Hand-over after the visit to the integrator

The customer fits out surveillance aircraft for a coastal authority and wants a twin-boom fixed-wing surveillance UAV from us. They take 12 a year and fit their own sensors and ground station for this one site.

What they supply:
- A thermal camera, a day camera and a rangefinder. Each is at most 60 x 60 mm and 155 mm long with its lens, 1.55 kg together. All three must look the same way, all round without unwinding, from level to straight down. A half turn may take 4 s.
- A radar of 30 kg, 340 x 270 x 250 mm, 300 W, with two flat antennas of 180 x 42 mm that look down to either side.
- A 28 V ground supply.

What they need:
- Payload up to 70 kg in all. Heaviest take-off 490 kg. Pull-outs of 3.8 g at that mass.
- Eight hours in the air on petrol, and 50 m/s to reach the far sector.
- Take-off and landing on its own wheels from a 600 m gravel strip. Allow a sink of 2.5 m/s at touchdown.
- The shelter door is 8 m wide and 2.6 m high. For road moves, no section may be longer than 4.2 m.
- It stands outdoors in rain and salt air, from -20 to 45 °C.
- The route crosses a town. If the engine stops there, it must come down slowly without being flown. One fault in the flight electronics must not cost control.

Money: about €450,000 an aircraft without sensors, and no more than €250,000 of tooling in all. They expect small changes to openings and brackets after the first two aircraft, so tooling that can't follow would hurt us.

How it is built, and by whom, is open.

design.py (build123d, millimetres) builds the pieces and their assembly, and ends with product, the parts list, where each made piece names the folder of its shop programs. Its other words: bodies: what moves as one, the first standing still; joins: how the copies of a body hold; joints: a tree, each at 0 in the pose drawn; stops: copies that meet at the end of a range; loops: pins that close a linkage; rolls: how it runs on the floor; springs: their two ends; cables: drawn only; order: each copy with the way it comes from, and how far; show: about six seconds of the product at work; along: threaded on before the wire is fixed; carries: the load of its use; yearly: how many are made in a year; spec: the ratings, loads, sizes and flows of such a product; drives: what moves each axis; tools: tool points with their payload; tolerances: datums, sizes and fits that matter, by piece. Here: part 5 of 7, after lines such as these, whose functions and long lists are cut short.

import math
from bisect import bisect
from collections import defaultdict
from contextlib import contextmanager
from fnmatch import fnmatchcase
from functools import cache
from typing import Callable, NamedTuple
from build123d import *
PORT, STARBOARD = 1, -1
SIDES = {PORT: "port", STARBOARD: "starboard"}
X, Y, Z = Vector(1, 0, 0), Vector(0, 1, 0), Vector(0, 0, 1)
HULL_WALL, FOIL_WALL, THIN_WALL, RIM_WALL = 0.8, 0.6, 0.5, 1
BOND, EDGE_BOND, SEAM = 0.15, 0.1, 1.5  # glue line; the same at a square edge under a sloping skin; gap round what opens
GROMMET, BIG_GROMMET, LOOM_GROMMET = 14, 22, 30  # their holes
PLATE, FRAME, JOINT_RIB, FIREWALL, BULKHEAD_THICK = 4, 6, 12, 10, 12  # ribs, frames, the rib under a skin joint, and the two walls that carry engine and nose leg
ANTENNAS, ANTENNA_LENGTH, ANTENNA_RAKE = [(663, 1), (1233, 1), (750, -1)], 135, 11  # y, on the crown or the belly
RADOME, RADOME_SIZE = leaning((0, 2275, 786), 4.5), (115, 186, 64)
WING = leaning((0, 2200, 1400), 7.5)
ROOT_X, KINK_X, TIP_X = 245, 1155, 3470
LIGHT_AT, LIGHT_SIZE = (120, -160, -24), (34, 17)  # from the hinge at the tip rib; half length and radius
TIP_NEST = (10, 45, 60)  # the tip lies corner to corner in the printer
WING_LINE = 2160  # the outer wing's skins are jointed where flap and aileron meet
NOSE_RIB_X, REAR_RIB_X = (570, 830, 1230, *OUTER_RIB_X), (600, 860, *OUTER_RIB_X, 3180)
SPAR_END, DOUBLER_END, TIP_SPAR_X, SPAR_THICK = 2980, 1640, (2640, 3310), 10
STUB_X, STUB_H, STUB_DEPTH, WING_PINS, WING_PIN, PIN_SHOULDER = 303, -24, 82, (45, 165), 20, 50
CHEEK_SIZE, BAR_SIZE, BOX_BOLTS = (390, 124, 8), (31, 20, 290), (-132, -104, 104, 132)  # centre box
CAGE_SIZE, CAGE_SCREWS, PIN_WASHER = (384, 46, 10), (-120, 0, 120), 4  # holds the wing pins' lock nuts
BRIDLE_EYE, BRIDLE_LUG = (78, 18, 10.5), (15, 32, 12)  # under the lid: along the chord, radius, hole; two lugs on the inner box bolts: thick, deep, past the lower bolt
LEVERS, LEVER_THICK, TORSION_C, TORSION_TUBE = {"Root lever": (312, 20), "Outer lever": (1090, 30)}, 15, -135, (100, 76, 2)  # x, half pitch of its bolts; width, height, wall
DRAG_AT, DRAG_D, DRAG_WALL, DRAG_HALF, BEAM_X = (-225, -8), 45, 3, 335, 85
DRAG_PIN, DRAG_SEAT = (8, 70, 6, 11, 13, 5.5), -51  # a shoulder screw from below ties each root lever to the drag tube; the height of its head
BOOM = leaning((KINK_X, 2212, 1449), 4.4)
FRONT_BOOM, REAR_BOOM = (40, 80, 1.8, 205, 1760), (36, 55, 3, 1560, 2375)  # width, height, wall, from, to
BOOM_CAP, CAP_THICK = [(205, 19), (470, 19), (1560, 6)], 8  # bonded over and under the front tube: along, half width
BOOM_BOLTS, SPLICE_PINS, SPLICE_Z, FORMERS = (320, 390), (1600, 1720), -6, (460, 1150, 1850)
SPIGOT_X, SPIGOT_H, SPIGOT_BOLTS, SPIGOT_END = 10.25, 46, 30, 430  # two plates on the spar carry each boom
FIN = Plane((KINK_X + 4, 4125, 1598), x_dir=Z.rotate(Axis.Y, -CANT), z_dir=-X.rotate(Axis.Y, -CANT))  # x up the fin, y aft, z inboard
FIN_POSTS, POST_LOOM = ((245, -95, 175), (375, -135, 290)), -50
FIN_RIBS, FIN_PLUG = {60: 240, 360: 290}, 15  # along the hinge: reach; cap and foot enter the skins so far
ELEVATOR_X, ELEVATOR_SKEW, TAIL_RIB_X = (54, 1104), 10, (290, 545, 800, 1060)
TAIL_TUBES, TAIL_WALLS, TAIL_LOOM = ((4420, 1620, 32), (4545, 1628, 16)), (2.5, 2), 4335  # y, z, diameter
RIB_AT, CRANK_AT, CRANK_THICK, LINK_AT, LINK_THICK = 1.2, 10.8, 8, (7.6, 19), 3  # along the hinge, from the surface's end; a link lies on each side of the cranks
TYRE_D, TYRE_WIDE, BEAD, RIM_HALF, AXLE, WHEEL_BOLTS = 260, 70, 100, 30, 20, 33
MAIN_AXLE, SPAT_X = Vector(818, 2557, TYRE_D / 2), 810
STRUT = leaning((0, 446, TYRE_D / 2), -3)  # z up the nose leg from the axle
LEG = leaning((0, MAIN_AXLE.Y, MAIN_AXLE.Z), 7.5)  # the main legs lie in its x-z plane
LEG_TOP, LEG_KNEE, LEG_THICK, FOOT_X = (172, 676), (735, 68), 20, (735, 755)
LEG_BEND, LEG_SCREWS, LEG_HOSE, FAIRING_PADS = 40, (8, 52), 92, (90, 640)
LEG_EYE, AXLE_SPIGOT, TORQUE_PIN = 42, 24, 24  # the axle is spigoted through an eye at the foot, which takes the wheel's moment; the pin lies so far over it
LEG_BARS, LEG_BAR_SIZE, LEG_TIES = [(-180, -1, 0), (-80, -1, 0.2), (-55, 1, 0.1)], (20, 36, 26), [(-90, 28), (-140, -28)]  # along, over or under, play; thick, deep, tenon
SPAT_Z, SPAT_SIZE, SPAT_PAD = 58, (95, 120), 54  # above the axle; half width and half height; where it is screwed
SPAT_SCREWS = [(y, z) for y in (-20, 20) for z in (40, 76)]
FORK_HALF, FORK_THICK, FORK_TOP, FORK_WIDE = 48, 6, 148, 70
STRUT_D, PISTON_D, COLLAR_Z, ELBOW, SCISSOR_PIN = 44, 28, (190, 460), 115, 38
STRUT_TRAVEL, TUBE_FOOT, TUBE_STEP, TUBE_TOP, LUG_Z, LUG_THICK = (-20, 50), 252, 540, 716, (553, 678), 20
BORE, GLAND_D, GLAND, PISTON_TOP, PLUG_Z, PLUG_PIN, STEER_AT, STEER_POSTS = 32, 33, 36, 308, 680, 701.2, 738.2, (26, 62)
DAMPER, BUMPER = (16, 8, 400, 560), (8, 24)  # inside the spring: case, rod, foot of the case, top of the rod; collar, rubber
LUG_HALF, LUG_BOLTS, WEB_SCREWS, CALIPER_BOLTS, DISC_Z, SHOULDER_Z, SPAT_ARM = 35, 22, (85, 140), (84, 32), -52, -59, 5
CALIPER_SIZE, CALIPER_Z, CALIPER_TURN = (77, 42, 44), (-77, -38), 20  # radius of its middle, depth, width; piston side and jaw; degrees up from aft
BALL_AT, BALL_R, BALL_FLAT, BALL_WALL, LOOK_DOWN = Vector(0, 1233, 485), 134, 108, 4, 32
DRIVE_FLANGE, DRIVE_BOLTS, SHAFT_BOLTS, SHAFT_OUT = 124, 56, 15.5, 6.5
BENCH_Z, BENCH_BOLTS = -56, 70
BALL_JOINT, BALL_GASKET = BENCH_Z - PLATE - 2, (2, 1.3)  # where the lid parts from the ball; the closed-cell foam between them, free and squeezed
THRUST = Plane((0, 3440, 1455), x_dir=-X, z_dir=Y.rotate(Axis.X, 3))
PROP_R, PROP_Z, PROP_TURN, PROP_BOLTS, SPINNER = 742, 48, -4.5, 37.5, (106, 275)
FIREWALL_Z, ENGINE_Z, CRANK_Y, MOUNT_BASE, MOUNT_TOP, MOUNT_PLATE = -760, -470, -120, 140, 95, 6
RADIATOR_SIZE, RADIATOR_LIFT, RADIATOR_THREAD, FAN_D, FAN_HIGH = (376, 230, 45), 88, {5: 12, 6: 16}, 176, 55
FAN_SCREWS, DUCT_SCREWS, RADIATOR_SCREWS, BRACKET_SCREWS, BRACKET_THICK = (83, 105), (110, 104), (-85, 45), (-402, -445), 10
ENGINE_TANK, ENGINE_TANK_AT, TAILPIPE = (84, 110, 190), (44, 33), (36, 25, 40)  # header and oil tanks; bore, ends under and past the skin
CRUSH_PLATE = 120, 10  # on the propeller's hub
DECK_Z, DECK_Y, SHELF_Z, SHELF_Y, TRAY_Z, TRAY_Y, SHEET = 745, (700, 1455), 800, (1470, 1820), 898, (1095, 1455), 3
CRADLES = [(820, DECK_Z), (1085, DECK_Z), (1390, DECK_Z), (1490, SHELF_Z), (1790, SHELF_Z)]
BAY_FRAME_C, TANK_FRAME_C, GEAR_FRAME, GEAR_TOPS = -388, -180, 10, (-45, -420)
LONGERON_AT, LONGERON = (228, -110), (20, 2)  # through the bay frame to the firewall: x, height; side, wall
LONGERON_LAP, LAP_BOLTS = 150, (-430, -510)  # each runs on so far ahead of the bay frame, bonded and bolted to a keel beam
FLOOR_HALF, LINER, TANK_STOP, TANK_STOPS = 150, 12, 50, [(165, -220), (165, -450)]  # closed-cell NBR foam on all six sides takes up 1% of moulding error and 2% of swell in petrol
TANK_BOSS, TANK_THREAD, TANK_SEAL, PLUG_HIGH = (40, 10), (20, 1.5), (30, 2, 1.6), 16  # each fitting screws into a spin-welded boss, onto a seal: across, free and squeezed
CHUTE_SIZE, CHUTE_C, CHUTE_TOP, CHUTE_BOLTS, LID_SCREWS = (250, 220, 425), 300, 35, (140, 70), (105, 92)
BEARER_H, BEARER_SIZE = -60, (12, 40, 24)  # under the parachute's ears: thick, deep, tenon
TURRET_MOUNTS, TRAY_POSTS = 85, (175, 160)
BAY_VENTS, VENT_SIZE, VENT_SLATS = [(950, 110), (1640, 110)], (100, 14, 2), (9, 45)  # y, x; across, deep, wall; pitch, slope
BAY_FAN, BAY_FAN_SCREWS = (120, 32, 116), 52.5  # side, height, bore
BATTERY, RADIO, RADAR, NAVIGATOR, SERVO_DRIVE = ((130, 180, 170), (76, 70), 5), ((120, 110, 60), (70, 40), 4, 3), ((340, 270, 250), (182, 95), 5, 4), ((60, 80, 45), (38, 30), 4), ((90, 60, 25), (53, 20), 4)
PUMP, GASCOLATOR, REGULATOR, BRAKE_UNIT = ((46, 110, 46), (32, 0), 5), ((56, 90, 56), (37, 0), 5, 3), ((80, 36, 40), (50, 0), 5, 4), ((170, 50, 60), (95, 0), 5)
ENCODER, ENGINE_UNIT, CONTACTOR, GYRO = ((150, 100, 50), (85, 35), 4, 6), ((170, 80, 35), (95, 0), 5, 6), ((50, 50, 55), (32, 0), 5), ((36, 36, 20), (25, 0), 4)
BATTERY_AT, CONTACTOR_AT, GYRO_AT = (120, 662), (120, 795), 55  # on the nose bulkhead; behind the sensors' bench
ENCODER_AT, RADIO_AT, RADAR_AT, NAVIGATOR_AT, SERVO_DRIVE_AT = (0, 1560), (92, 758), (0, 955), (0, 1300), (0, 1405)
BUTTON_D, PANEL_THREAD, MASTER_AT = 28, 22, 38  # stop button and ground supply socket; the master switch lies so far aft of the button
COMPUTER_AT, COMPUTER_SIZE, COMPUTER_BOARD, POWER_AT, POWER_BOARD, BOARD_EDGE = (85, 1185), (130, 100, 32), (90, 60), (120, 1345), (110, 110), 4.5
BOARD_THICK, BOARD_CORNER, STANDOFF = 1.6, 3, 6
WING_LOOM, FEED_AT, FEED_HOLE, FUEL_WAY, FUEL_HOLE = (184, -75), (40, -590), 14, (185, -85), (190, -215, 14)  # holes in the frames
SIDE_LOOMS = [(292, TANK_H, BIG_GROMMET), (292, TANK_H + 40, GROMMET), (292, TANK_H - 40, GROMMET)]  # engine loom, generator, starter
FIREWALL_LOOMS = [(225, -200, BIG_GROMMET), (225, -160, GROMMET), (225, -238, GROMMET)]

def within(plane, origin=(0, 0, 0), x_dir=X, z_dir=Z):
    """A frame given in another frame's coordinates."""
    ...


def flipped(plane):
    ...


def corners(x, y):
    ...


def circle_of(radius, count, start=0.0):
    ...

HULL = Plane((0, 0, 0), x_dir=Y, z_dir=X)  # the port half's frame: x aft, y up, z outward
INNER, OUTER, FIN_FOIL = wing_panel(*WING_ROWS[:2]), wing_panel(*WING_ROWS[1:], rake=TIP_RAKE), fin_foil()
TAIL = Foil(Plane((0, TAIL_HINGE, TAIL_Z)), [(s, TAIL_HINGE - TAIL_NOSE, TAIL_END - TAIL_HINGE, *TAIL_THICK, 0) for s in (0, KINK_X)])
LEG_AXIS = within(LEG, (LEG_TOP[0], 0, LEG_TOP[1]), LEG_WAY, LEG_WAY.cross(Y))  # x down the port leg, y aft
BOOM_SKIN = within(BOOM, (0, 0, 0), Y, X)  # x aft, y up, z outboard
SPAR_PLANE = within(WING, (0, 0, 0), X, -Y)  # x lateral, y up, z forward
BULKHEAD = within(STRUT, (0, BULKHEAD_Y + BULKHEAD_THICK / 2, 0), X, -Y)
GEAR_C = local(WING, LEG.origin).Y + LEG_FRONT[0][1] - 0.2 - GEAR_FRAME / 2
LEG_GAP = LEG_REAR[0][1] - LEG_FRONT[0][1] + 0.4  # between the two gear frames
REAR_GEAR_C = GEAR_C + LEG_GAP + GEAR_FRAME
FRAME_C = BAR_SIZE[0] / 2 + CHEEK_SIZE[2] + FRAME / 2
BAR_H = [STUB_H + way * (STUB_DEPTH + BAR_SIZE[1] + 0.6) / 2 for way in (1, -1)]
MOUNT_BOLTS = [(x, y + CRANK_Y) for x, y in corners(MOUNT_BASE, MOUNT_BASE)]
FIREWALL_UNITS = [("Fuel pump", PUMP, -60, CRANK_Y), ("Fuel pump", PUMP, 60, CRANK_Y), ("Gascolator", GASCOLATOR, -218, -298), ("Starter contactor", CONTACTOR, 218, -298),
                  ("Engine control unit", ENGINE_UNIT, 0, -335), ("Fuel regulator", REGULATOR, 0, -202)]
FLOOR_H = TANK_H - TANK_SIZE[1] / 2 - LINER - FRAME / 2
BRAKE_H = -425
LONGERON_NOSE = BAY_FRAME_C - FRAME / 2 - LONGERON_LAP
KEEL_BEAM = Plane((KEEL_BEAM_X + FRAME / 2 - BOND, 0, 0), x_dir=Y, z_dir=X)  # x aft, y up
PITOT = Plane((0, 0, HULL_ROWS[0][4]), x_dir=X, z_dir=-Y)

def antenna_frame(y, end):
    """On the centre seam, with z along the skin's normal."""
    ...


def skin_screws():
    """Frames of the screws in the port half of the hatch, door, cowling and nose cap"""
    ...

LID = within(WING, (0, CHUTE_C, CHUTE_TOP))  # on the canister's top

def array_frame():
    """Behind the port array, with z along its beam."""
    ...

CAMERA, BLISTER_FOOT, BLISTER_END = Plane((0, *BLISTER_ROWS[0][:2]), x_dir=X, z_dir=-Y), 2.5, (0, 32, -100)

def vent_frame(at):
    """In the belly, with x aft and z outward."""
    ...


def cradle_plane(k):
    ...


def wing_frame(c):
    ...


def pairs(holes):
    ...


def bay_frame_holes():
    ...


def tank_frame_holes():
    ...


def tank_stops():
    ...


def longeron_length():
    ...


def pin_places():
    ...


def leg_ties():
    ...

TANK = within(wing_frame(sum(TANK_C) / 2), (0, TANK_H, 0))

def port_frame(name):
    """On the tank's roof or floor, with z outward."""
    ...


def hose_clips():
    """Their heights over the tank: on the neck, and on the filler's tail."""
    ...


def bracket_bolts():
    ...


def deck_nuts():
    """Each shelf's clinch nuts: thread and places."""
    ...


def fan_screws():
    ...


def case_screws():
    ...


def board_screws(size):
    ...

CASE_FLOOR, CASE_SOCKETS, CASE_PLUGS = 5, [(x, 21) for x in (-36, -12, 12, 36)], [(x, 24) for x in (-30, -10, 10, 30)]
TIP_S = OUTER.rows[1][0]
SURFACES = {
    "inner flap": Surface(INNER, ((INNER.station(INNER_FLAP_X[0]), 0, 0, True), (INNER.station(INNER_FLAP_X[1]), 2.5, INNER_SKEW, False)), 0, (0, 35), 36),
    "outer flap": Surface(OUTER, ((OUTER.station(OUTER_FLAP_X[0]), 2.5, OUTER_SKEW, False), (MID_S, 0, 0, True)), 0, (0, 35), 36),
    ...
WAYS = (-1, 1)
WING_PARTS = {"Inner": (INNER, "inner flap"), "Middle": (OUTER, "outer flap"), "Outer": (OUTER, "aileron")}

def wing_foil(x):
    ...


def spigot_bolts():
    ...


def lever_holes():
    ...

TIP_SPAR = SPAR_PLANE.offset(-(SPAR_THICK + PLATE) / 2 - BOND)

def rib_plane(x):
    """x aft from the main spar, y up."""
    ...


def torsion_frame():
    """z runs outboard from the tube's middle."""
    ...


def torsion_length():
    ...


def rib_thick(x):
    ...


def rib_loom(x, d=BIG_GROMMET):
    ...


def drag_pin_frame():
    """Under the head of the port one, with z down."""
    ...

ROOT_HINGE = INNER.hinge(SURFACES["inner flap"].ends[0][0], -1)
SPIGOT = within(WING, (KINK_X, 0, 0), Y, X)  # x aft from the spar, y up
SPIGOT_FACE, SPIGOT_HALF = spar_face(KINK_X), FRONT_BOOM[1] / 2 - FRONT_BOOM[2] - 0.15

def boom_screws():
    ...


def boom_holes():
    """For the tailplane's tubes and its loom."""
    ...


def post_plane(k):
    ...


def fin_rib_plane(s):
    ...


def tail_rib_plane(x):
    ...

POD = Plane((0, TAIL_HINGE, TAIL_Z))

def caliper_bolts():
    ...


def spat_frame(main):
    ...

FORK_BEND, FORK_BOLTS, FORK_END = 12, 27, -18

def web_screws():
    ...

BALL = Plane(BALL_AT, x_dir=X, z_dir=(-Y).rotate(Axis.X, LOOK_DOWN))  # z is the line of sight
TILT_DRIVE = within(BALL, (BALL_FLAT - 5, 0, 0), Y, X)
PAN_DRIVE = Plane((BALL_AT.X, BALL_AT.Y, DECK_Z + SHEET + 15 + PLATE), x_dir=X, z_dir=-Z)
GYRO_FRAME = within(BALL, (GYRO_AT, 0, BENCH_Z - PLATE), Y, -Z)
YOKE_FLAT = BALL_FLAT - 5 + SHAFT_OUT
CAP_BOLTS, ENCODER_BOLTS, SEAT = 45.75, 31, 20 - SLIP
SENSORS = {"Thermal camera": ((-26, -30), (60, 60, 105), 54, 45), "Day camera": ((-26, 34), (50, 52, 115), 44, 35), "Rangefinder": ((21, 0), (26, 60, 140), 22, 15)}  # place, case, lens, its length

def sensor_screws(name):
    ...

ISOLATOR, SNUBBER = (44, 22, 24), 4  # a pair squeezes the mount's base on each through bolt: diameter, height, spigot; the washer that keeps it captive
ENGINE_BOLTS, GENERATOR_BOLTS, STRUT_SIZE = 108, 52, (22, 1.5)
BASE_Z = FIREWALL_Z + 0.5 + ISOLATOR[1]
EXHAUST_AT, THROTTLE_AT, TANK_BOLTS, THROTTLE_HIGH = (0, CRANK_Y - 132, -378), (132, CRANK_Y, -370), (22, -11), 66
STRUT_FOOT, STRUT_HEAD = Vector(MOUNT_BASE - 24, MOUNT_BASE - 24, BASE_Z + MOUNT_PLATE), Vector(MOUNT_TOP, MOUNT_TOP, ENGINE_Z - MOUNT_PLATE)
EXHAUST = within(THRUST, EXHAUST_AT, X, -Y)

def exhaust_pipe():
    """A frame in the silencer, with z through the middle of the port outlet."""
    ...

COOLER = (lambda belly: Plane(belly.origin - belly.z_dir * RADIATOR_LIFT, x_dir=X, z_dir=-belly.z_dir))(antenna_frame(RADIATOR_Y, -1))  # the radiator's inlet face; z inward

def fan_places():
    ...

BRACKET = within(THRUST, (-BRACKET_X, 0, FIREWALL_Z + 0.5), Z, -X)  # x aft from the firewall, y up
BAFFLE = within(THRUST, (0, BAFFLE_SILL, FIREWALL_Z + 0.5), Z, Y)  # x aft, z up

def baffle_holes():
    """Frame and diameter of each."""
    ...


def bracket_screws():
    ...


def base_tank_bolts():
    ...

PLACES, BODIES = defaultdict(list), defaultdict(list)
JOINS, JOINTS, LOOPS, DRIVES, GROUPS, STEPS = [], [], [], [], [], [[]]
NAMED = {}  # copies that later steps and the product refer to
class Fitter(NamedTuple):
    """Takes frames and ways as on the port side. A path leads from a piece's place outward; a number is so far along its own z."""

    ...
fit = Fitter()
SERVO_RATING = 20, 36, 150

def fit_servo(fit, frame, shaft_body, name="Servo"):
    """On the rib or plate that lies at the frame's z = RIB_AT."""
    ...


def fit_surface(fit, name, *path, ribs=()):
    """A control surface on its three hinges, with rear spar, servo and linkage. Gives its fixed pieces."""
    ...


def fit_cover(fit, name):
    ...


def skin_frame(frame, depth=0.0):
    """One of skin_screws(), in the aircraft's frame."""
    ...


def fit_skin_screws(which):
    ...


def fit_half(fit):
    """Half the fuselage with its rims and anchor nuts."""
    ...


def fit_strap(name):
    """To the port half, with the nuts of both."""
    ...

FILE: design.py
def fit_nose_cap():
    """Its halves unscrew, for the batteries and the steering."""
    (screw,), caps = skin_screws()["blister"], []
    for side in SIDES:
        with Fitter(side).aside(f"{SIDES[side]} nose cap", X * 280):
            caps.append(Fitter(side).one(f"Nose cap {SIDES[side]}", HULL))
            Fitter(side).one("Anchor nut", flipped(skin_frame(screw, HULL_WALL + 0.25)), 20, glue=caps[-1])
            if side == PORT:
                fit_strap("Nose strap")
                fit.one("Pitot port", PITOT.offset(-14), -30, glue=caps[-1])
    Fitter(STARBOARD).one("Button screw M4x12", skin_frame(skin_screws()["Nose strap"][0]), 30)
    fit_skin_screws("nose")
    blister = fit.one("Camera blister", CAMERA, Vector(0, -30, 60))
    for side in SIDES:
        Fitter(side).one("Button screw M4x12", skin_frame(screw, -BLISTER_FOOT), 50)
    fit.one("Nose camera", within(CAMERA, (0, 8, 0)), 40, glue=blister)


def fit_unit(name, unit, frame, *path):
    fit.one(name, frame, *path)
    fit.each(f"Cap screw M{unit[2]}x12", frame.offset(3), corners(*unit[1]), 30)


def fit_shelf(name, z, **joins):
    fit.one(name, Plane.XY.offset(z + SHEET / 2), **joins)
    for d, points in deck_nuts()[name]:
        fit.each(f"Clinch nut M{d}", flipped(Plane.XY.offset(z)), [(x, -y) for x, y in points], 15, press=name + "-1")


def fit_gear_frames(longerons, floor):
    """Both frames, with the bars that take the legs."""
    frame = fit.one("Gear frame", wing_frame(GEAR_C), glue=[*longerons, floor])
    aft = within(WING, (0, GEAR_C + GEAR_FRAME / 2, 0), -X, Y)
    fit.grommets(frame, aft, pairs([*SIDE_LOOMS, (*FUEL_WAY, BIG_GROMMET)]))
    fit.each("Tank stop", wing_frame(GEAR_C - (GEAR_FRAME + LINER) / 2), tank_stops(), 30, glue=frame)
    fit_unit("Brake unit", BRAKE_UNIT, within(aft, (0, BRAKE_H, 0)), 80)
    bars = [Fitter(side).flat("Leg bar" if k else "Leg nut bar", within(LEG_AXIS, (s, 0, way * (LEG_THICK / 2 + play)), Y, X * way), WING.y_dir * 30, glue=frame)
            for k, (s, way, play) in enumerate(LEG_BARS) for side in SIDES]
    rear = fit.one("Rear gear frame", wing_frame(REAR_GEAR_C), -30, glue=bars)
    fit.bolt("Cap screw M8x120", "Nut M8", wing_frame(GEAR_C - GEAR_FRAME / 2), leg_ties(), LEG_GAP + 2 * GEAR_FRAME, 140)
    return [frame, rear]


def fit_tank():
    """It slides in bare, and gets its bosses, fittings and filler where it lies."""
    tank = fit.one("Tank", TANK, WING.y_dir * 620)
    for name, travel in (("Fuel outlet", 480), ("Tank vent", 40), ("Fuel return", 40), ("Drain valve", 60)):
        fit.one("Tank boss", port_frame(name), 40, weld=tank)
        fit.one("Tank seal", port_frame(name).offset(TANK_BOSS[1]), 30)
        fit.one(name, port_frame(name), travel)
    frame = port_frame("Filler")
    neck = fit.one("Filler neck", frame, 240, weld=tank)
    with fit.aside("filler hose", frame.z_dir * 240):
        hose = fit.one("Filler hose", frame, press=neck)
        for z, travel in zip(hose_clips(), (-40, 40)):
            fit.one("Hose clip", frame.offset(z), travel, clamp=hose)
    NAMED["filler"] = fit.one("Filler", frame, 80, press=hose)


def fit_core():
    """Wing box, tank and frames, tied and spaced by longerons, floor and bearers, with the nose's frame ahead of them. Gives the frames."""
    cheek, aft, sides = BAR_SIZE[0] / 2 + CHEEK_SIZE[2] / 2, WING.y_dir, [Fitter(side) for side in SIDES]
    frames = [fit.one("Spar frame", wing_frame(FRAME_C))]
    fit.grommets(frames[0], wing_frame(FRAME_C - FRAME / 2), pairs(SIDE_LOOMS))
    fit.one("Cheek", wing_frame(cheek), 40, glue=frames[0])
    fit.each("Box bar", wing_frame(0), [(0, h) for h in BAR_H], 60)
    front = fit.one("Cheek", wing_frame(-cheek), 40)
    face = wing_frame(-cheek - CHEEK_SIZE[2] / 2)
    fit.bolt("Cap screw M8x70", "Nut M8", face, [(x, h) for x in BOX_BOLTS[::3] for h in BAR_H], FRAME_C + FRAME / 2 + cheek + CHEEK_SIZE[2] / 2)
    for side in sides:
        side.flat("Bridle lug", within(WING, (BOX_BOLTS[2], 0, 0), Y, X), aft * 40, glue=frames[0])
    fit.each("Cap screw M8x70", face, [(x, h) for x in BOX_BOLTS[1:3] for h in BAR_H], 120)
    cage = fit.one("Lock plate", face.offset(CAGE_SIZE[2] / 2), 30)
    fit.each("Cap screw M5x16", face.offset(CAGE_SIZE[2]), [(x, STUB_H) for x in CAGE_SCREWS], 30)
    fit.each("Nut M16", face, pin_places(), 40, glue=cage)
    NAMED["beams"] = [side.flat("Root beam", within(WING, (BEAM_X, 0, 0), Y, X), aft * -60, glue=[front, cage]) for side in sides]
    longerons = fit.each("Longeron", wing_frame(LONGERON_NOSE + longeron_length() / 2), [(side * LONGERON_AT[0], LONGERON_AT[1]) for side in SIDES], -620, glue=frames[0])
    frames.append(fit.one("Tank frame", wing_frame(TANK_FRAME_C), 400, glue=longerons))
    fit.grommets(frames[1], wing_frame(TANK_FRAME_C - FRAME / 2), tank_frame_holes())
    for frame, c in zip(frames, (FRAME_C, TANK_FRAME_C)):
        fit.one("Tank liner", wing_frame(c), -30, glue=frame)
    frames.append(fit.one("Bay frame", wing_frame(BAY_FRAME_C), 200, glue=[*NAMED["beams"], *longerons]))
    fit.grommets(frames[2], wing_frame(BAY_FRAME_C - FRAME / 2), bay_frame_holes())
    fit.each("Tank stop", wing_frame(BAY_FRAME_C + (FRAME + LINER) / 2), tank_stops(), -30, glue=frames[-1])
    with fit.aside("tank floor", aft * 460):
        floor = fit.one("Tank floor", WING.offset(FLOOR_H), glue=frames[:])
        fit.one("Tank pad", WING.offset(FLOOR_H + (FRAME + LINER) / 2), 20, glue=floor)
    fit_tank()
    with fit.aside("gear frames", aft * 380):
        frames += fit_gear_frames(longerons, floor)
    bearers = [side.flat("Chute bearer", within(WING, (CHUTE_BOLTS[0], 0, 0), Y, X), aft * 30, glue=frames[3]) for side in sides]
    with fit.aside("firewall", aft * 60):
        frames.append(fit_firewall([*longerons, *bearers]))
    return frames + fit_nose_frame(frames[2], longerons)


def fit_nose_frame(bay_frame, longerons):
    """Keel beams, bulkhead, cradles and decks. Gives what is bonded to both shells."""
    beams = []
    for side, longeron in zip(SIDES, longerons):
        beams.append(Fitter(side).flat("Keel beam", KEEL_BEAM, WING.y_dir * -180, glue=[bay_frame, longeron]))
        lap = within(WING, (LONGERON_AT[0] + LONGERON[0] / 2, 0, LONGERON_AT[1]), Y, X)
        Fitter(side).bolt("Cap screw M6x35", "Nut M6", lap, [(c, 0) for c in LAP_BOLTS], LONGERON[0] + BOND + FRAME, 60)
    with fit.aside("nose bulkhead", STRUT.y_dir * -60):
        bulkhead = fit_nose_leg()
    JOINS.extend([bulkhead, beam, "glue"] for beam in beams)
    cradles = [fit.one(f"Cradle at {y}", cradle_plane(k), Z * -120, glue=beams) for k, (y, _) in enumerate(CRADLES)]
    with fit.aside("deck", Z * 420):
        fit_shelf("Deck", DECK_Z, glue=cradles[:3])
        fit.grommets("Deck-1", Plane.XY.offset(DECK_Z + SHEET), [(0, ANTENNAS[2][0], BIG_GROMMET)])
        for side in SIDES:
            fit_unit("Radio", RADIO, level(RADIO_AT, side, DECK_Z), 90)
    with fit.aside("shelf", Z * 40, Y * -200, Z * 420):
        fit_shelf("Shelf", SHELF_Z, glue=cradles[3:])
    NAMED["keel beams"] = beams
    return [bulkhead, *cradles]


def fit_firewall(ties):
    wall = fit.one("Firewall", THRUST.offset(FIREWALL_Z - FIREWALL / 2), glue=ties)
    fit.one("Fire sheet", THRUST.offset(FIREWALL_Z + 0.25), 20, glue=wall)
    face = THRUST.offset(FIREWALL_Z + 0.5)
    fit.grommets(wall, face, pairs([*FIREWALL_LOOMS, FUEL_HOLE]))
    for name, unit, x, y in FIREWALL_UNITS:
        frame = within(face, (x, y, 0))
        fit.one(name, frame, 90)
        fit.bolt("Cap screw M5x25", "Nut M5", frame.offset(3), corners(*unit[1]), 3.5 + FIREWALL)
    return wall


def fit_cooler():
    """The baffle on its brackets slides in under the engine; silencer and radiator follow from below."""
    with fit.aside("baffle", THRUST.z_dir * 700):
        baffle = fit.one("Baffle", BAFFLE)
        fit.one("Baffle seal", BAFFLE, -30, glue=baffle)
        for side in SIDES:
            Fitter(side).flat("Radiator bracket", BRACKET, THRUST.y_dir * -40)
        for frame, d in baffle_holes():
            frame = within(BAFFLE, frame.origin, frame.x_dir, frame.z_dir)
            if d < GROMMET:
                fit.one("Cap screw M5x12", frame, 30)
            else:
                fit.grommets(baffle, frame, [(0, 0, d)])
    for x, y in bracket_bolts():  # through the parachute's opening
        fit.one("Cap screw M6x25", flipped(within(THRUST, (x, y, FIREWALL_Z - FIREWALL))), 30, WING.y_dir * -40 + X * (x * 0.8), WING.z_dir * 700)
    fit.one("Silencer", EXHAUST, 80)
    fit.each("Cap screw M8x20", EXHAUST.offset(6), [(0, 72), (0, -72)], 160)
    with fit.aside("cooler", COOLER.y_dir * 25, COOLER.z_dir * -220):
        fit.one("Radiator", COOLER)
        for x, y in fan_places():
            frame = within(COOLER, (x, y, RADIATOR_SIZE[2]))
            fit.one("Cooling fan", frame, 40)
            fit.each("Cap screw M5x25", frame.offset(14), corners(*FAN_SCREWS), 70)
        fit.one("Radiator duct", COOLER, -30)
        fit.each("Cap screw M5x12", flipped(COOLER.offset(-4)), corners(*DUCT_SCREWS), 100)
    for side in SIDES:
        Fitter(side).each("Cap screw M6x25", BRACKET.offset(BRACKET_THICK / 2), bracket_screws(), 40)


def shackle_frame():
    """The port one lies aft, as stowed; its pin goes in from inboard."""
    return within(WING, (BOX_BOLTS[2], BRIDLE_EYE[0], BAR_H[0]), Y, X)


def fit_parachute():
    for side, name in SIDES.items():
        shackle = Fitter(side, f"{name} shackle")
        shackle.one("Shackle bow", shackle_frame(), WING.y_dir * 40, WING.z_dir * 160)
        shackle.one("Shackle pin", shackle_frame(), X * -50, WING.z_dir * 160)
        shackle.hinge("airframe", shackle_frame(), slack=True)
    fit.one("Parachute", LID, 560)
    fit.each("Cap screw M6x16", LID.offset(BEARER_H - CHUTE_TOP + 6), corners(*CHUTE_BOLTS), 220)
    fit.one("Parachute lid", LID, 120)
    fit.each("Shear screw", LID.offset(4), corners(*LID_SCREWS), 90)


def fit_wheel(fit, wheel, frame, main):
    """Tyre, rim halves and bearings, about the frame's z; the axle belongs to fit's body."""
    tyre = wheel.one("Tyre", frame)
    for half in (frame, flipped(frame)):
        rim = wheel.one("Rim half", half, 60, press=tyre)
        NAMED.setdefault(wheel.body + " rims", []).append((rim, half))
    bolts = circle_of(WHEEL_BOLTS, 3)
    if main:
        wheel.each("Disc spacer", frame.offset(DISC_Z + PLATE), bolts, -30)
        wheel.one("Brake disc", frame.offset(DISC_Z + PLATE / 2), -30)
        wheel.bolt("Cap screw M6x90", "Nut M6", flipped(frame.offset(DISC_Z)), bolts, RIM_HALF - DISC_Z)
    else:
        wheel.bolt("Cap screw M6x70", "Nut M6", frame.offset(RIM_HALF), bolts, 2 * RIM_HALF)
    for k, (rim, half) in enumerate(NAMED[wheel.body + " rims"]):
        wheel.bearing("Wheel bearing", half.offset(RIM_HALF - 12), 50, fit.body, press=rim)
        if k == 0:
            fit.one("Bearing spacer", frame.offset(12 - RIM_HALF), -80)
    wheel.hinge(fit.body, frame)
    NAMED[wheel.body] = tyre


def on_bulkhead(place, side):
    return within(BULKHEAD, (side * place[0], place[1], BULKHEAD_THICK / 2))


def fit_nose_leg():
    """On its bulkhead, with the batteries. Gives the bulkhead."""
    steer, slider, wheel = fit.on("nose steering"), fit.on("nose strut"), fit.on("nose wheel")
    up, at = STRUT.z_dir, STRUT.offset
    bulkhead = fit.one("Bulkhead", BULKHEAD)
    for z, name in zip(LUG_Z, ("Lower steering lug", "Upper steering lug")):
        lug = fit.one(name, at(z + LUG_THICK / 2), STRUT.y_dir * -60)
        fit.each("Cap screw M8x30", flipped(BULKHEAD.offset(-BULKHEAD_THICK / 2)), [(way * LUG_BOLTS, -z - LUG_THICK / 2) for way in WAYS], 60)
        fit.one("Steering bush", at(z), 30 if z == LUG_Z[1] else -30, press=lug)
    web = within(STRUT, (LUG_HALF + PLATE / 2, 0, 0), Y, X)
    for side in SIDES:
        Fitter(side).flat("Steering web", web, 30)
        Fitter(side).each("Cap screw M6x16", web.offset(PLATE / 2), web_screws(), 40)
    with fit.aside("nose leg", up * -330):
        slider.one("Piston", STRUT)
        turned_over = within(STRUT, (0, 0, COLLAR_Z[0]), -X, -Z)
        slider.one("Collar", turned_over, up * 140)
        slider.one("Cap screw M6x16", within(STRUT, (0, -34, COLLAR_Z[0]), X, -Y), 30)
        with fit.aside("steering tube", up * 90):
            tube = steer.one("Steering tube", STRUT)
            gland = steer.one("Gland", at(TUBE_FOOT), -60, press=tube)
            steer.one("Wiper", at(TUBE_FOOT - 4), -20, press=gland)
            steer.one("Collar", at(COLLAR_Z[1]), 290)
            steer.one("Cap screw M6x16", within(STRUT, (0, -34, COLLAR_Z[1]), X, -Y), 30)
        slider.one("Piston head", at(PISTON_TOP), 430)
        fit.put([slider.place("Damper rod", STRUT), slider.place("Damper bumper", at(PISTON_TOP + 20 + BUMPER[0])), steer.place("Damper case", STRUT)], up * 450)
        elbow = Vector(0, ELBOW, sum(COLLAR_Z) / 2)
        for name, z, way, holder in (("Upper", COLLAR_Z[1], -1, steer), ("Lower", COLLAR_Z[0], 1, slider)):
            pin, scissor = Vector(0, SCISSOR_PIN, z), fit.on(name.lower() + " scissor")
            scissor.one(name + " scissor link", within(STRUT, pin + X * (way * 4.05), elbow - pin, X * way), 40)
            holder.one("Scissor washer", within(STRUT, pin + X * (way * 8.25), Y, X * way), 40)
            holder.one("Scissor screw", within(STRUT, pin - X * (way * 0.05), Y, X * way), 40)
            scissor.hinge(holder.body, within(STRUT, pin + X * (way * 4), Y, X), (-30, 30))
        scissor.one("Scissor washer", within(STRUT, elbow - X * 8.25, Y, -X), 40)
        scissor.one("Scissor screw", within(STRUT, elbow + X * 0.05, Y, -X), 40)
        LOOPS.append({"between": ["upper scissor", "lower scissor"], **fit.pivot(within(STRUT, elbow - X * 4, Y, X))})
        slider.one("Fork", STRUT, -60)
        slider.each("Cap screw M6x12", flipped(at(FORK_TOP - FORK_THICK)), circle_of(FORK_BOLTS, 4, 45), 200)
        fit.bearing("Thrust bearing", at(TUBE_STEP), 200, steer.body, glue="Lower steering lug-1")
    steer.one("Strut spring", at(PISTON_TOP + 20), 420)
    plug = steer.one("Steering plug", STRUT, 60)
    steer.one("Pin 6x52", within(STRUT, (-26, 0, PLUG_PIN), Y, X), -70, press=plug)
    servo, posts = within(STRUT, (0, 0, STEER_AT), Y, -Z), [(way * STEER_POSTS[0], STEER_POSTS[1]) for way in WAYS]
    fit.each("Servo spacer", at(LUG_Z[1] + LUG_THICK), posts, 60)
    with fit.aside("steering servo", up * 60):
        fit.one("Steering plate", servo.offset(RIB_AT + PLATE / 2))
        pair = fit_servo(fit, servo, steer.body)
    fit.each("Cap screw M6x55", at(STEER_AT - RIB_AT), posts, 130)
    steer.one("Pin 4x18", within(servo, (-9, 0, CRANK_AT + CRANK_THICK / 2), Y, X), -50, press=plug)
    for side in SIDES:
        for name, unit, place in (("Battery", BATTERY, BATTERY_AT), ("Battery contactor", CONTACTOR, CONTACTOR_AT)):
            fit_unit(name, unit, on_bulkhead(place, side), X * (side * 200))
    steer.hinge("airframe", at(LUG_Z[0]), (-30, 30))
    steer.driven(pair, *SERVO_RATING)
    JOINTS.append({"name": slider.body, "type": "slide", "on": steer.body, "moves": slider.body, **fit.pivot(at(PISTON_TOP)), "range": list(STRUT_TRAVEL)})
    return bulkhead


def fit_spat(fit, main, name):
    frame = spat_frame(main)
    for end, half in ((-1, "front"), (1, "rear")):
        fit.one(name.format(half), frame, Y * (end * 400))
        for way in [1] if main else WAYS:
            points = [(x, y * way) for x, y in SPAT_SCREWS if x * end > 0]
            fit.each("Cap screw M5x12", within(frame, (0, 0, way * (SPAT_PAD + 6)), X, Z * way), points, 60)


def fit_nose_wheel():
    slider, axle = fit.on("nose strut"), within(STRUT, (0, 0, 0), Y, X)
    with fit.aside("nose wheel", STRUT.z_dir * -170):
        fit_wheel(slider, fit.on("nose wheel"), axle, False)
        slider.one("Nose axle", axle, 120)
        for half in (axle, flipped(axle)):
            slider.one("Fork spacer", half.offset(RIM_HALF), 40)
    for half in (axle, flipped(axle)):
        slider.one("Button screw M10x25", half.offset(FORK_HALF + FORK_THICK), 50)
    fit_spat(slider, False, "Nose spat {}")


def fit_main_gear(fit):
    side = SIDES[fit.side]
    axle = within(LEG, (MAIN_AXLE.X, 0, 0), Y, X)
    inboard = flipped(axle.offset(SHOULDER_Z - PLATE))
    with fit.aside(f"{side} leg", LEG_AXIS.x_dir * 280):
        leg = fit.one(f"Main leg {side}", LEG_AXIS)
        pads = {way: [fit.flat(f"Fairing pad at {s}", within(LEG_AXIS, (s, 0, 0), Y, X * way), LEG_AXIS.z_dir * (way * 30), glue=leg) for s in FAIRING_PADS] for way in WAYS}
        outer = fit.one(f"Leg fairing outer {side}", LEG_AXIS, 90, glue=pads[1])
        fit.one(f"Leg fairing inner {side}", flipped(LEG_AXIS), 90, glue=[*pads[-1], outer])
    for c in LEG_SCREWS:  # through the parachute's opening
        fit.one("Cap screw M10x40", within(LEG_AXIS, (LEG_BARS[0][0], c, LEG_THICK / 2)), 110, WING.y_dir * 100, X * -60, WING.z_dir * 600)
    fit.one("Spring pin", within(inboard, (0, -TORQUE_PIN, -PLATE)), -30, press=leg)
    brake = within(axle, (0, 0, 0), X.rotate(Axis.Z, CALIPER_TURN))
    fit.flat("Torque plate", brake.offset(SHOULDER_Z - PLATE / 2), 30)
    fit.one("Main axle", axle, 60)
    fit.one("Large washer", inboard.offset(LEG_THICK), 30)
    fit.one("Button screw M10x25", inboard.offset(LEG_THICK + 2.5), 50)
    with fit.aside(f"{side} wheel", X * 110):
        fit_wheel(fit, fit.on(f"{side} wheel"), axle, True)
    fit.one("Caliper", brake, brake.x_dir * 80)
    fit.each("Cap screw M6x16", flipped(brake.offset(SHOULDER_Z - PLATE)), caliper_bolts(), 40)
    fit.one("Axle cap", axle.offset(RIM_HALF), 30)
    pad = spat_frame(True).offset(SPAT_PAD)
    fit.flat("Spat arm", pad.offset(-SPAT_ARM / 2), 30)
    fit.one("Button screw M10x35", pad, 60)
    fit_spat(fit, True, "Spat {} " + side)


def fit_wing(fit):
    side, aft, up = SIDES[fit.side], WING.y_dir, WING.z_dir
    spar = fit.flat("Wing spar", SPAR_PLANE)
    front, back = (fit.flat("Spar doubler", SPAR_PLANE.offset(way * (SPAR_THICK + BOND)), way * 30, glue=spar) for way in (1, -1))
    fit.grommets(front, SPAR_PLANE.offset(SPIGOT_FACE), [(KINK_X, SPIGOT_H, GROMMET)])
    spigots = [fit.flat("Boom spigot", SPIGOT.offset(way * SPIGOT_X), aft * 60, glue=back) for way in WAYS]
    fit.each("Cap screw M8x50", SPAR_PLANE.offset(SPIGOT_FACE), spigot_bolts(), 80)
    tip_spar = fit.flat("Tip spar", TIP_SPAR, aft * 30, glue=spar)
    levers = [fit.flat(name, rib_plane(x), aft * -60, glue=front) for name, (x, _) in LEVERS.items()]
    fit.each("Cap screw M8x50", flipped(SPAR_PLANE.offset(-SPIGOT_FACE)), [(x, -h) for x, h in lever_holes()], 80)
    inside = {INNER: [spar, *levers], OUTER: [spar, tip_spar]}
    for x in NOSE_RIB_X:
        inside[wing_foil(x)].append(fit.flat(f"Nose rib at {x}", rib_plane(x), aft * -60, glue=front if x < DOUBLER_END else spar))
        fit.grommets(inside[wing_foil(x)][-1], rib_plane(x).offset(rib_thick(x) / 2), [rib_loom(x)])
    fit.one("Torsion tube", torsion_frame(), -torsion_length() - 20, glue=inside[INNER][1:])
    for x in REAR_RIB_X:
        inside[wing_foil(x)].append(fit.flat(f"Rear rib at {x}", rib_plane(x), aft * 60, glue=back if x < DOUBLER_END else spar if x < TIP_SPAR_X[0] else tip_spar))
    ends = {}
    for name in ("inner flap", "outer flap", "aileron"):
        foil = SURFACES[name].foil
        ends[name] = fit_surface(fit, name, foil.plane.y_dir * 330)
        inside[foil] += ends[name]
    joint = [piece for piece in inside[OUTER] if f"at {WING_LINE}" in piece]
    outboard = [piece for piece in inside[OUTER] if piece.startswith(("Tip", "Aileron", *(f"{end} rib at {x}" for end in ("Nose", "Rear") for x in REAR_RIB_X if x > WING_LINE)))]
    bonded = {"Inner": inside[INNER], "Middle": [piece for piece in inside[OUTER] if piece not in outboard and piece != ends["outer flap"][1]], "Outer": [spar, *joint, ends["outer flap"][1], *outboard]}
    for face, word in ((-1, "lower"), (1, "upper")):
        for part, (foil, _) in WING_PARTS.items():
            bonded[part].append(fit.one(f"{part} wing skin {word} {side}", foil.plane if face > 0 else flipped(foil.plane), 160, glue=bonded[part][:]))
    fit.one(f"Boom root {side}", BOOM_SKIN, BOOM.y_dir * 400, glue=spigots)
    fit.one(f"Root fillet {side}", ROOT_HINGE, 60, glue=ends["inner flap"][0])
    tip_frame = within(OUTER.plane, (TIP_S + BOND, 0, 0))
    tip = fit.one(f"Wing tip {side}", Plane(tip_frame.location * Rot(*TIP_NEST).inverse()), tip_frame.x_dir * 60, glue=[ends["aileron"][1], *bonded["Outer"][-2:]])
    fit.one(f"Tip light {side}", within(tip_frame, LIGHT_AT), tip_frame.x_dir * 40, glue=tip)
    for name in ends:
        fit_cover(fit, name)


def fit_boom(fit):
    """A boom with its fin and rudder."""
    side, aft, inward = SIDES[fit.side], BOOM.y_dir, FIN.z_dir
    tube = fit.flat("Rear boom tube", BOOM_SKIN, glue=NAMED["tail tubes"])
    posts = [fit.flat(name + " fin post", post_plane(k), aft * 280, glue=tube) for k, name in enumerate(("Front", "Rear"))]
    former = lambda s, on, start: fit.one(f"Former at {s}", within(BOOM, (0, s, 0), X, -Y), s - start + 20, glue=on)
    formers = [former(FORMERS[2], tube, REAR_BOOM[3])]
    spliced = BOOM_SKIN.offset((FRONT_BOOM[0] - REAR_BOOM[0]) / 2 - FRONT_BOOM[2] - BOND)  # clamped to one flank while the glue sets
    front = fit.flat("Front boom tube", spliced, aft * -240, glue=tube)
    fit.each("Pin 6x40", spliced.offset(-FRONT_BOOM[0] / 2), [(s, SPLICE_Z) for s in SPLICE_PINS], 60, press=front)
    formers += [former(s, front, FRONT_BOOM[3]) for s in FORMERS[1::-1]]
    for way in WAYS:
        fit.one("Boom cap", within(BOOM, (0, 0, way * ((FRONT_BOOM[1] + CAP_THICK) / 2 + BOND)), Y), aft * -1150, glue=[front, *formers[1:]])
    for k, post in enumerate(posts):
        fit.grommets(post, post_plane(k).offset(PLATE / 2), [(POST_LOOM, 0, GROMMET)])
    loom, _ = boom_holes()[-1]
    for way in WAYS:
        fit.grommets(tube, within(BOOM_SKIN, (loom.X, loom.Y, way * REAR_BOOM[0] / 2), X, Z * way), [(0, 0, GROMMET)])
    skin = fit.one("Boom skin", BOOM_SKIN, 80, glue=formers)
    fit.one("Boom skin", flipped(BOOM_SKIN), 80, glue=[*formers, skin])
    outer = fit.one(f"Fin skin outer {side}", flipped(FIN_FOIL.plane), 100, glue=posts)
    inside = fit_surface(fit, "rudder", inward * 100, ribs=[(f"Fin rib at {s}", fin_rib_plane(s)) for s in FIN_RIBS])
    JOINS.extend([piece, outer, "glue"] for piece in inside)
    skins = [outer, fit.one(f"Fin skin inner {side}", FIN_FOIL.plane, 100, glue=[*posts, *inside, outer])]
    fit.one("Fin foot", FIN_FOIL.plane, FIN_FOIL.plane.x_dir * -80, flat=True, glue=skins)
    with fit.aside(f"{side} fin cap", FIN_FOIL.plane.x_dir * 80):
        cap = fit.flat("Fin cap", FIN_FOIL.plane, glue=skins)
        fit.one("Hinge bush", FIN_FOIL.hinge(SURFACES["rudder"].ends[1][0], 1).offset(RIB_AT), -20, glue=cap)
    fit_cover(fit, "rudder")

def fit_tail():
    tubes = NAMED["tail tubes"] = [fit.place(f"{name} tail tube", Plane((0, y, z), x_dir=Y, z_dir=X)) for name, (y, z, _) in zip(("Front", "Rear"), TAIL_TUBES)]
    fit.put(tubes)
    inside = []
    for side in SIDES:
        pieces = fit_surface(Fitter(side), "elevator", X * 1200, ribs=[("Tail rib", tail_rib_plane(x)) for x in TAIL_RIB_X])
        JOINS.extend([piece, tube, "glue"] for piece in pieces if piece.startswith(("Tail rib", "Elevator servo rib")) for tube in tubes)
        inside += pieces
    lower = fit.one("Tailplane skin lower", within(TAIL.plane, (0, 0, 0), -X, -Z), 80, glue=inside)
    upper = fit.one("Tailplane skin upper", TAIL.plane, 80, glue=[*inside, lower])
    fit.one("Pod front", POD, 60, glue=upper)
    fit.one("Pod tail", POD, Y * 200, glue=[piece for piece in inside if "servo" in piece])
    for side in SIDES:
        fit_cover(Fitter(side), "elevator")
        with Fitter(side).aside(f"{SIDES[side]} boom", X * 200):
            fit_boom(Fitter(side))


def fit_drive(case, shaft, frame):
    """The turret's direct drive: case and shaft are the fitters of its two bodies. Gives stator and rotor."""
    housing = case.one("Drive housing", frame)
    inner, _ = case.bearing("Turret bearing", frame.offset(-9), -60, shaft.body, glue=housing)
    stator = case.one("Motor stator", frame, -60, glue=housing)
    own = Plane(frame.origin, x_dir=Y, z_dir=frame.z_dir)
    with case.aside(f"rotor in the {case.body}", frame.z_dir * -80):
        spindle = shaft.one("Drive shaft", own, glue=inner)
        rotor = shaft.one("Motor rotor", own.offset(-28), -60, glue=spindle)
    inner, outer = case.bearing("Turret bearing", frame.offset(-47), -40, shaft.body)
    JOINS.append([inner, spindle, "glue"])
    case.one("Drive cap", frame, -40, glue=outer)
    case.each("Cap screw M3x16", flipped(frame.offset(-49)), circle_of(CAP_BOLTS, 4), 40)
    shaft.one("Encoder ring", flipped(own.offset(-49.5)), 30, glue=spindle)
    case.one("Encoder reader", flipped(frame.offset(-49)), 30)
    return [stator, rotor], spindle


def fit_turret():
    pan, tilt, sight = fit.on("turret pan"), fit.on("turret tilt"), BALL.z_dir
    reader_bolts, flange_bolts, shaft_bolts = circle_of(ENCODER_BOLTS, 2, 135), circle_of(DRIVE_BOLTS, 4, 45), circle_of(SHAFT_BOLTS, 4, 45)
    mounts = corners(TURRET_MOUNTS, TURRET_MOUNTS)
    fit.each("Turret isolator", Plane((0, BALL_AT.Y, DECK_Z + SHEET)), mounts, 30)
    with fit.aside("pan drive", Z * 620):
        motor, spindle = fit_drive(fit, pan, PAN_DRIVE)
        top = flipped(PAN_DRIVE.offset(-59))
        fit.put([fit.place("Slip ring stator", top), pan.place("Slip ring rotor", top, glue=spindle)], Z * 50)
        fit.each("Cap screw M3x20", top.offset(3), reader_bolts, 50)
        fit.one("Turret plate", PAN_DRIVE.offset(PLATE / 2), 30)
        fit.each("Sunk screw M4x10", PAN_DRIVE.offset(PLATE), flange_bolts, 30)
    fit.each("Cap screw M4x8", flipped(PAN_DRIVE), mounts, 30)
    pan.one("Yoke", Plane(BALL_AT), -130)
    pan.each("Cap screw M4x16", PAN_DRIVE.offset(SHAFT_OUT + 8), shaft_bolts, 60)
    pan.hinge("airframe", flipped(PAN_DRIVE))
    pan.driven(motor, 1.4, 3.9, 60)
    with fit.aside("ball", Z * -220):
        ball = tilt.one("Ball", BALL)
        posts = corners(BENCH_BOLTS, BENCH_BOLTS)
        tilt.each("Insert M4", flipped(BALL.offset(BENCH_Z)), posts, 30, press=ball)
        tilt.one("Window", BALL, 40, glue=ball)
        idler = Plane(BALL_AT - X * (BALL_FLAT - 5), x_dir=Y, z_dir=-X)
        pan.one("Trunnion", idler, 30, glue=tilt.bearing("Turret bearing", idler.offset(-3), 30, pan.body, glue=ball)[0])
        with fit.aside("tilt drive", X * -12, sight * -150):
            motor, _ = fit_drive(tilt, pan, TILT_DRIVE)
            tilt.each("Cap screw M3x16", flipped(TILT_DRIVE.offset(-59)), reader_bolts, 40)
        tilt.each("Sunk screw M4x10", TILT_DRIVE.offset(5), flange_bolts, 30)
        with fit.aside("sensor bench", sight * -190):
            tilt.one("Bench", BALL.offset(BENCH_Z - PLATE / 2))
            for name, ((x, y), *_) in SENSORS.items():
                frame = within(BALL, (x, y, BENCH_Z))
                tilt.one(name, frame, 180)
                tilt.each("Cap screw M4x12", flipped(frame.offset(-PLATE)), sensor_screws(name), 30)
            tilt.one("Gyro", GYRO_FRAME, 40)
            tilt.each("Cap screw M4x8", GYRO_FRAME.offset(3), corners(*GYRO[1]), 40)
        with fit.aside("ball lid", sight * -60):
            lid = tilt.one("Ball lid", BALL)
            tilt.one("Ball gasket", BALL.offset(BALL_JOINT - BALL_GASKET[1] + BALL_GASKET[0] / 2), 30, glue=lid)
        tilt.each("Cap screw M4x16", flipped(BALL.offset(BENCH_Z - PLATE - 6)), posts, 60)
    for way in WAYS:
        pan.each("Cap screw M4x16", Plane(BALL_AT + X * (way * (YOKE_FLAT + 8)), x_dir=Y, z_dir=X * way), shaft_bolts, 50)
    tilt.hinge(pan.body, Plane(BALL_AT, x_dir=Y, z_dir=-X), (LOOK_DOWN - 110, LOOK_DOWN + 20))
    tilt.driven(motor, 1.4, 3.9, 60)


def engine_tank_frame(side):
    return within(THRUST, (side * ENGINE_TANK_AT[0], ENGINE_TANK_AT[1], BASE_Z + MOUNT_PLATE))


def fit_engine():
    prop, throttle, aft = fit.on("propeller"), fit.on("throttle"), THRUST.z_dir
    spun = within(THRUST, (0, 0, 0), X.rotate(Axis.Z, PROP_TURN))
    front = within(THRUST, (0, CRANK_Y, ENGINE_Z), X, -Z)
    with fit.aside("engine", aft * 160):
        base, struts = fit.one("Mount base", THRUST.offset(BASE_Z + MOUNT_PLATE / 2)), []
        for i, j in corners(1, 1):
            foot, head = (Vector(i * p.X, j * p.Y + CRANK_Y, p.Z) for p in (STRUT_FOOT, STRUT_HEAD))
            run = (head - foot).normalized()
            struts.append(fit.one("Mount strut", within(THRUST, (foot + head) / 2, Z - run * run.Z, run), aft * 40, weld=base))
        fit.one("Mount ring", within(THRUST, (0, CRANK_Y, ENGINE_Z - MOUNT_PLATE / 2)), 40, weld=struts)
        engine = [fit.place("Engine case", THRUST), prop.place("Engine shaft", spun)]
        fit.put(engine, aft * 60)
        fit.each("Cap screw M10x25", front.offset(MOUNT_PLATE), circle_of(ENGINE_BOLTS, 4, 45), 60)
        fit.one("Generator", front, 300)
        fit.each("Cap screw M6x90", front.offset(80), circle_of(GENERATOR_BOLTS, 4, 45), 200)
        for name, side in (("Header tank", -1), ("Oil tank", 1)):
            fit.one(name, engine_tank_frame(side), aft * 2, THRUST.y_dir * 120)
        fit.each("Cap screw M6x16", flipped(THRUST.offset(BASE_Z)), [(x, -y) for x, y in base_tank_bolts()], 40)
        inlet = within(THRUST, THROTTLE_AT, Y, X)
        valve = [fit.place("Throttle body", inlet), throttle.place("Throttle butterfly", inlet)]
        fit.put(valve, inlet.z_dir * 60)
        fit.each("Cap screw M6x16", inlet.offset(6), [(0, 38), (0, -38)], 90)
        fit.one("Air filter", inlet, 30, clamp=valve[0])
        turned_over, seat = [(x, -y) for x, y in MOUNT_BOLTS], THRUST.offset(BASE_Z + MOUNT_PLATE)
        fit.each("Engine isolator", flipped(THRUST.offset(BASE_Z)), turned_over, 30)
        fit.each("Engine isolator", seat, MOUNT_BOLTS, 30)
    fit.each("Snubbing washer", seat.offset(ISOLATOR[1]), MOUNT_BOLTS, 30)
    fit.each("Cap screw M10x90", seat.offset(ISOLATOR[1] + SNUBBER), MOUNT_BOLTS, 110)
    for name, depth in (("Large washer", 0), ("Nut M10", 2.5)):  # through the parachute's opening
        for x, y in turned_over:
            fit.one(name, within(flipped(THRUST.offset(FIREWALL_Z - FIREWALL - depth)), (x, y, 0)), 30, WING.y_dir * -110 + X * (x / 2), WING.z_dir * 480)
    fit_cooler()
    throttle.hinge("airframe", within(inlet, (0, 0, 36), Y, X), (0, 90))
    throttle.driven(valve, 3, 5, 90)
    prop.one("Backplate", spun.offset(5), 60)
    prop.one("Propeller", spun, 60)
    prop.one("Crush plate", spun.offset(2 * PROP_Z - 10 + CRUSH_PLATE[1] / 2), 30)
    prop.each("Cap screw M8x110", spun.offset(2 * PROP_Z - 10 + CRUSH_PLATE[1]), circle_of(PROP_BOLTS, 6), 130)
    prop.one("Spinner", spun, 140)
    for x, y in circle_of(1, 6):
        prop.one("Button screw M4x12", within(spun, (x * SPINNER[0], y * SPINNER[0], 5), Z, (x, y, 0)), 30)
    prop.hinge("airframe", flipped(THRUST))  # turning right-handed about the line of flight, it pushes
    prop.driven(engine, 176, 190, 2600 * 6)
    with fit.aside("port cowling", X * 360):
        fit.one("Rear keel", HULL, Z * -80, glue=fit.one("Cowling port", HULL))
        for name in ("Belly strap", "Crown strap"):
            fit_strap(name)
    Fitter(STARBOARD).one("Cowling starboard", HULL, 360)
    for name in ("Belly strap", "Crown strap"):
        Fitter(STARBOARD).one("Button screw M4x12", skin_frame(skin_screws()[name][0]), 30)
    fit_skin_screws("cowl")
    pipe, skin = exhaust_pipe()
    fit.one("Tailpipe", pipe.offset(skin), 80, clamp="Silencer-1")


def fit_board(name, size, frame):
    fit.each("Standoff M3", frame, board_screws(size), 30)
    fit.one(name, frame.offset(STANDOFF), 60)
    fit.each("Cap screw M3x6", frame.offset(STANDOFF + BOARD_THICK), board_screws(size), 40)


def level(at, side, z):
    """A frame on a deck."""
    return Plane((side * at[0], at[1], z + SHEET))


def fit_equipment():
    posts = [(x, sum(TRAY_Y) / 2 + y) for x, y in corners(*TRAY_POSTS)]
    fit.each("Tray post", Plane.XY.offset(DECK_Z + SHEET), posts, 620)
    with fit.aside("tray", Z * 520):
        fit_shelf("Tray", TRAY_Z)
        fit.grommets("Tray-1", Plane.XY.offset(TRAY_Z + SHEET), [(0, BALL_AT.Y, BIG_GROMMET)])
        for side in SIDES:
            frame = level(COMPUTER_AT, side, TRAY_Z)
            with fit.aside(f"{SIDES[side]} computer", Z * 80):
                fit.one("Computer case", frame)
                fit_board("Flight computer board", COMPUTER_BOARD, frame.offset(CASE_FLOOR))
                wall = within(frame, (0, COMPUTER_SIZE[1] / 2, 0), -X, Y)
                fit.each("Socket", wall, CASE_SOCKETS, 30)
                for x, z in CASE_SOCKETS:
                    fit.one("Panel nut", flipped(within(wall, (x, z, -3))), 8, Z * 40)
                fit.one("Computer lid", frame.offset(COMPUTER_SIZE[2] + 1), 30)
            fit.each("Cap screw M4x40", frame.offset(COMPUTER_SIZE[2] + 2), case_screws(), 60)
            fit_board("Power board", POWER_BOARD, level(POWER_AT, side, TRAY_Z))
        fit_unit("Navigator", NAVIGATOR, level(NAVIGATOR_AT, 1, TRAY_Z), 80)
        fit_unit("Turret amplifier", SERVO_DRIVE, level(SERVO_DRIVE_AT, 1, TRAY_Z), 80)
    fit.each("Cap screw M5x12", Plane.XY.offset(TRAY_Z + SHEET), posts, 30)
    fit_unit("Radar", RADAR, level(RADAR_AT, 1, DECK_Z), 600)
    fan = level(RADAR_AT, 1, DECK_Z).offset(RADAR[0][2])
    fit.one("Bay fan", fan, 300)
    fit.each("Cap screw M4x40", fan.offset(BAY_FAN[1]), fan_screws(), 60)
    fit_unit("Video encoder", ENCODER, level(ENCODER_AT, 1, SHELF_Z), 700)


def fit_antenna(k, *way_out):
    frame = antenna_frame(*ANTENNAS[k])
    fit.one("Antenna", frame, 40)
    fit.one("Nut M6", flipped(frame.offset(-HULL_WALL - 0.25)), 14, *way_out)


def fit_all():
    sides = [Fitter(side) for side in SIDES]
    fit_half(fit)
    with fit.aside("core", X * -680):
        inside = fit_core()
    with sides[1].aside("starboard half", X * 380):
        fit_half(sides[1])
    shells = [NAMED["port shell"], NAMED["starboard shell"]]
    JOINS.extend([[*shells, "glue"], *([piece, shell, "glue"] for piece in [*inside, NAMED["filler"]] for shell in shells)])
    JOINS.extend([beam, shell, "glue"] for beam, shell in zip(NAMED["keel beams"], shells))
    fit.one("Drag tube", within(WING, (0, *DRAG_AT), Y, X), 680, glue=NAMED["beams"])
    seat = fit.one("Array seat", RADOME, -60, glue=shells)
    for side in sides:
        side.one("Radar antenna", array_frame(), 40, glue=seat)
    fit.one("Radome", RADOME, -90, glue=shells)
    for side, shell in zip(sides, shells):
        for at in BAY_VENTS:
            side.one("Bay vent", vent_frame(at), 40, glue=shell)
    fit.one("Front keel", HULL, Z * -80, glue=shells)
    fit_antenna(0, Y * 140, Z * 400)
    fit_antenna(2, Z * 300, Y * 150, Z * 500)
    fit_nose_cap()
    fit_nose_wheel()
    for side in sides:
        fit_main_gear(side)
    fit_engine()
    for side in sides:
        with side.aside(f"{SIDES[side.side]} wing", X * 330):
            fit_wing(side)
    back = within(WING, (0, FRAME_C - FRAME / 2, 0), -X, Y)
    for name, z in (("Shim washer", 0), ("Wing pin", PIN_WASHER - PIN_SHOULDER)):  # through the parachute's opening; a driver reaches them straight
        for x, h in pin_places():
            fit.one(name, within(back, (x, h, z)), 110, X * (x / 2), WING.z_dir * 180)
    for side in sides:
        side.one("Drag pin", drag_pin_frame().offset(-DRAG_PIN[1]), 110)
    fit_parachute()
    with fit.aside("tail", BOOM.y_dir * 260):
        fit_tail()
    for side in sides:
        side.each("Cap screw M6x25", flipped(BOOM.offset(-FRONT_BOOM[1] / 2 - BOND - CAP_THICK)), [(x, -s) for x, s in boom_screws()], 80)
    fit_turret()
    fit_equipment()
    with fit.aside("hatch", Z * 460):
        halves = [fit.one("Hatch port", HULL)]
        halves.append(sides[1].one("Hatch starboard", HULL, 60, glue=halves[0]))
        fit_antenna(1, Z * -300)
    fit_skin_screws("hatch")
    for side in sides:
        side.one(f"Door {SIDES[side.side]}", HULL, 30)
    fit_skin_screws("door")


fit_all()


# ---------------------------------------------------------------- what it is made of

PIECES = {}
GREY, DARK = "#7f8a9c paint", "#2f3336 paint"


def made(material, finish, *patterns):
    for name in PLACES:
        if name not in PIECES and any(fnmatchcase(name, pattern) for pattern in patterns):
            PIECES[name] = {"folder": name.lower().replace(" ", "_"), "material": material, "finish": finish}


def thread(d, start, end, male=False, pitch=None):
    coarse = {3: 0.5, 4: 0.7, 5: 0.8, 6: 1, 8: 1.25, 10: 1.5, 12: 1.75, 16: 2}
    return {"male": male, "d": d, "pitch": pitch or coarse[d], "from": list(start), "to": list(end)}


def tapped(d, points, start, end):
    return [thread(d, (x, y, start), (x, y, end)) for x, y in points]


def bought(name, what, material, finish, grams, threads=()):
    PIECES[name] = {"bought": what, "material": material, "finish": finish, "grams": grams, **({"threads": list(threads)} if threads else {})}


STANDARDS = {"Cap screw": "ISO4762", "Button screw": "ISO7380", "Sunk screw": "ISO10642", "Nut": "ISO7040", "Clinch nut": "CLINCH"}
for name in PLACES:
    kind, _, size = name.rpartition(" ")
    if kind in STANDARDS:
        PIECES[name] = {"bought": f"{STANDARDS[kind]} {size}"}
    elif kind == "Pin":
        d, long = map(int, size.split("x"))
        bought(name, f"heavy coiled spring pin ISO 8748 {d} x {long}", "spring steel", "blackened steel", round(0.005 * d * d * long, 1))
PIECES["Insert M4"] = {"bought": "INSERT M4x8"}
for ring_name in ("inner", "outer"):
    PIECES[f"Wheel bearing {ring_name} ring"] = {"bought": "BEARING 6004"}
    bought(f"Turret bearing {ring_name} ring", "thin section bearing 40 x 52 x 7, radial, sealed", "bearing steel", "steel", 16)
    bought(f"Thrust bearing {ring_name} ring", "sealed steering head bearing, axial, 40 bore, 60 outside, 13 high", "bearing steel", "steel", 60)

bought("Anchor nut", "bonded anchor nut M4", "stainless steel", "steel", 2, [thread(4, (0, 0, 0), (0, 0, 6))])
bought("Panel nut", "panel nut M12 x 1", "brass", "nickel", 2, [thread(12, (0, 0, 0), (0, 0, 3), pitch=1)])
bought("Large panel nut", "panel nut M22 x 1", "brass", "nickel", 6, [thread(PANEL_THREAD, (0, 0, 0), (0, 0, 3), pitch=1)])
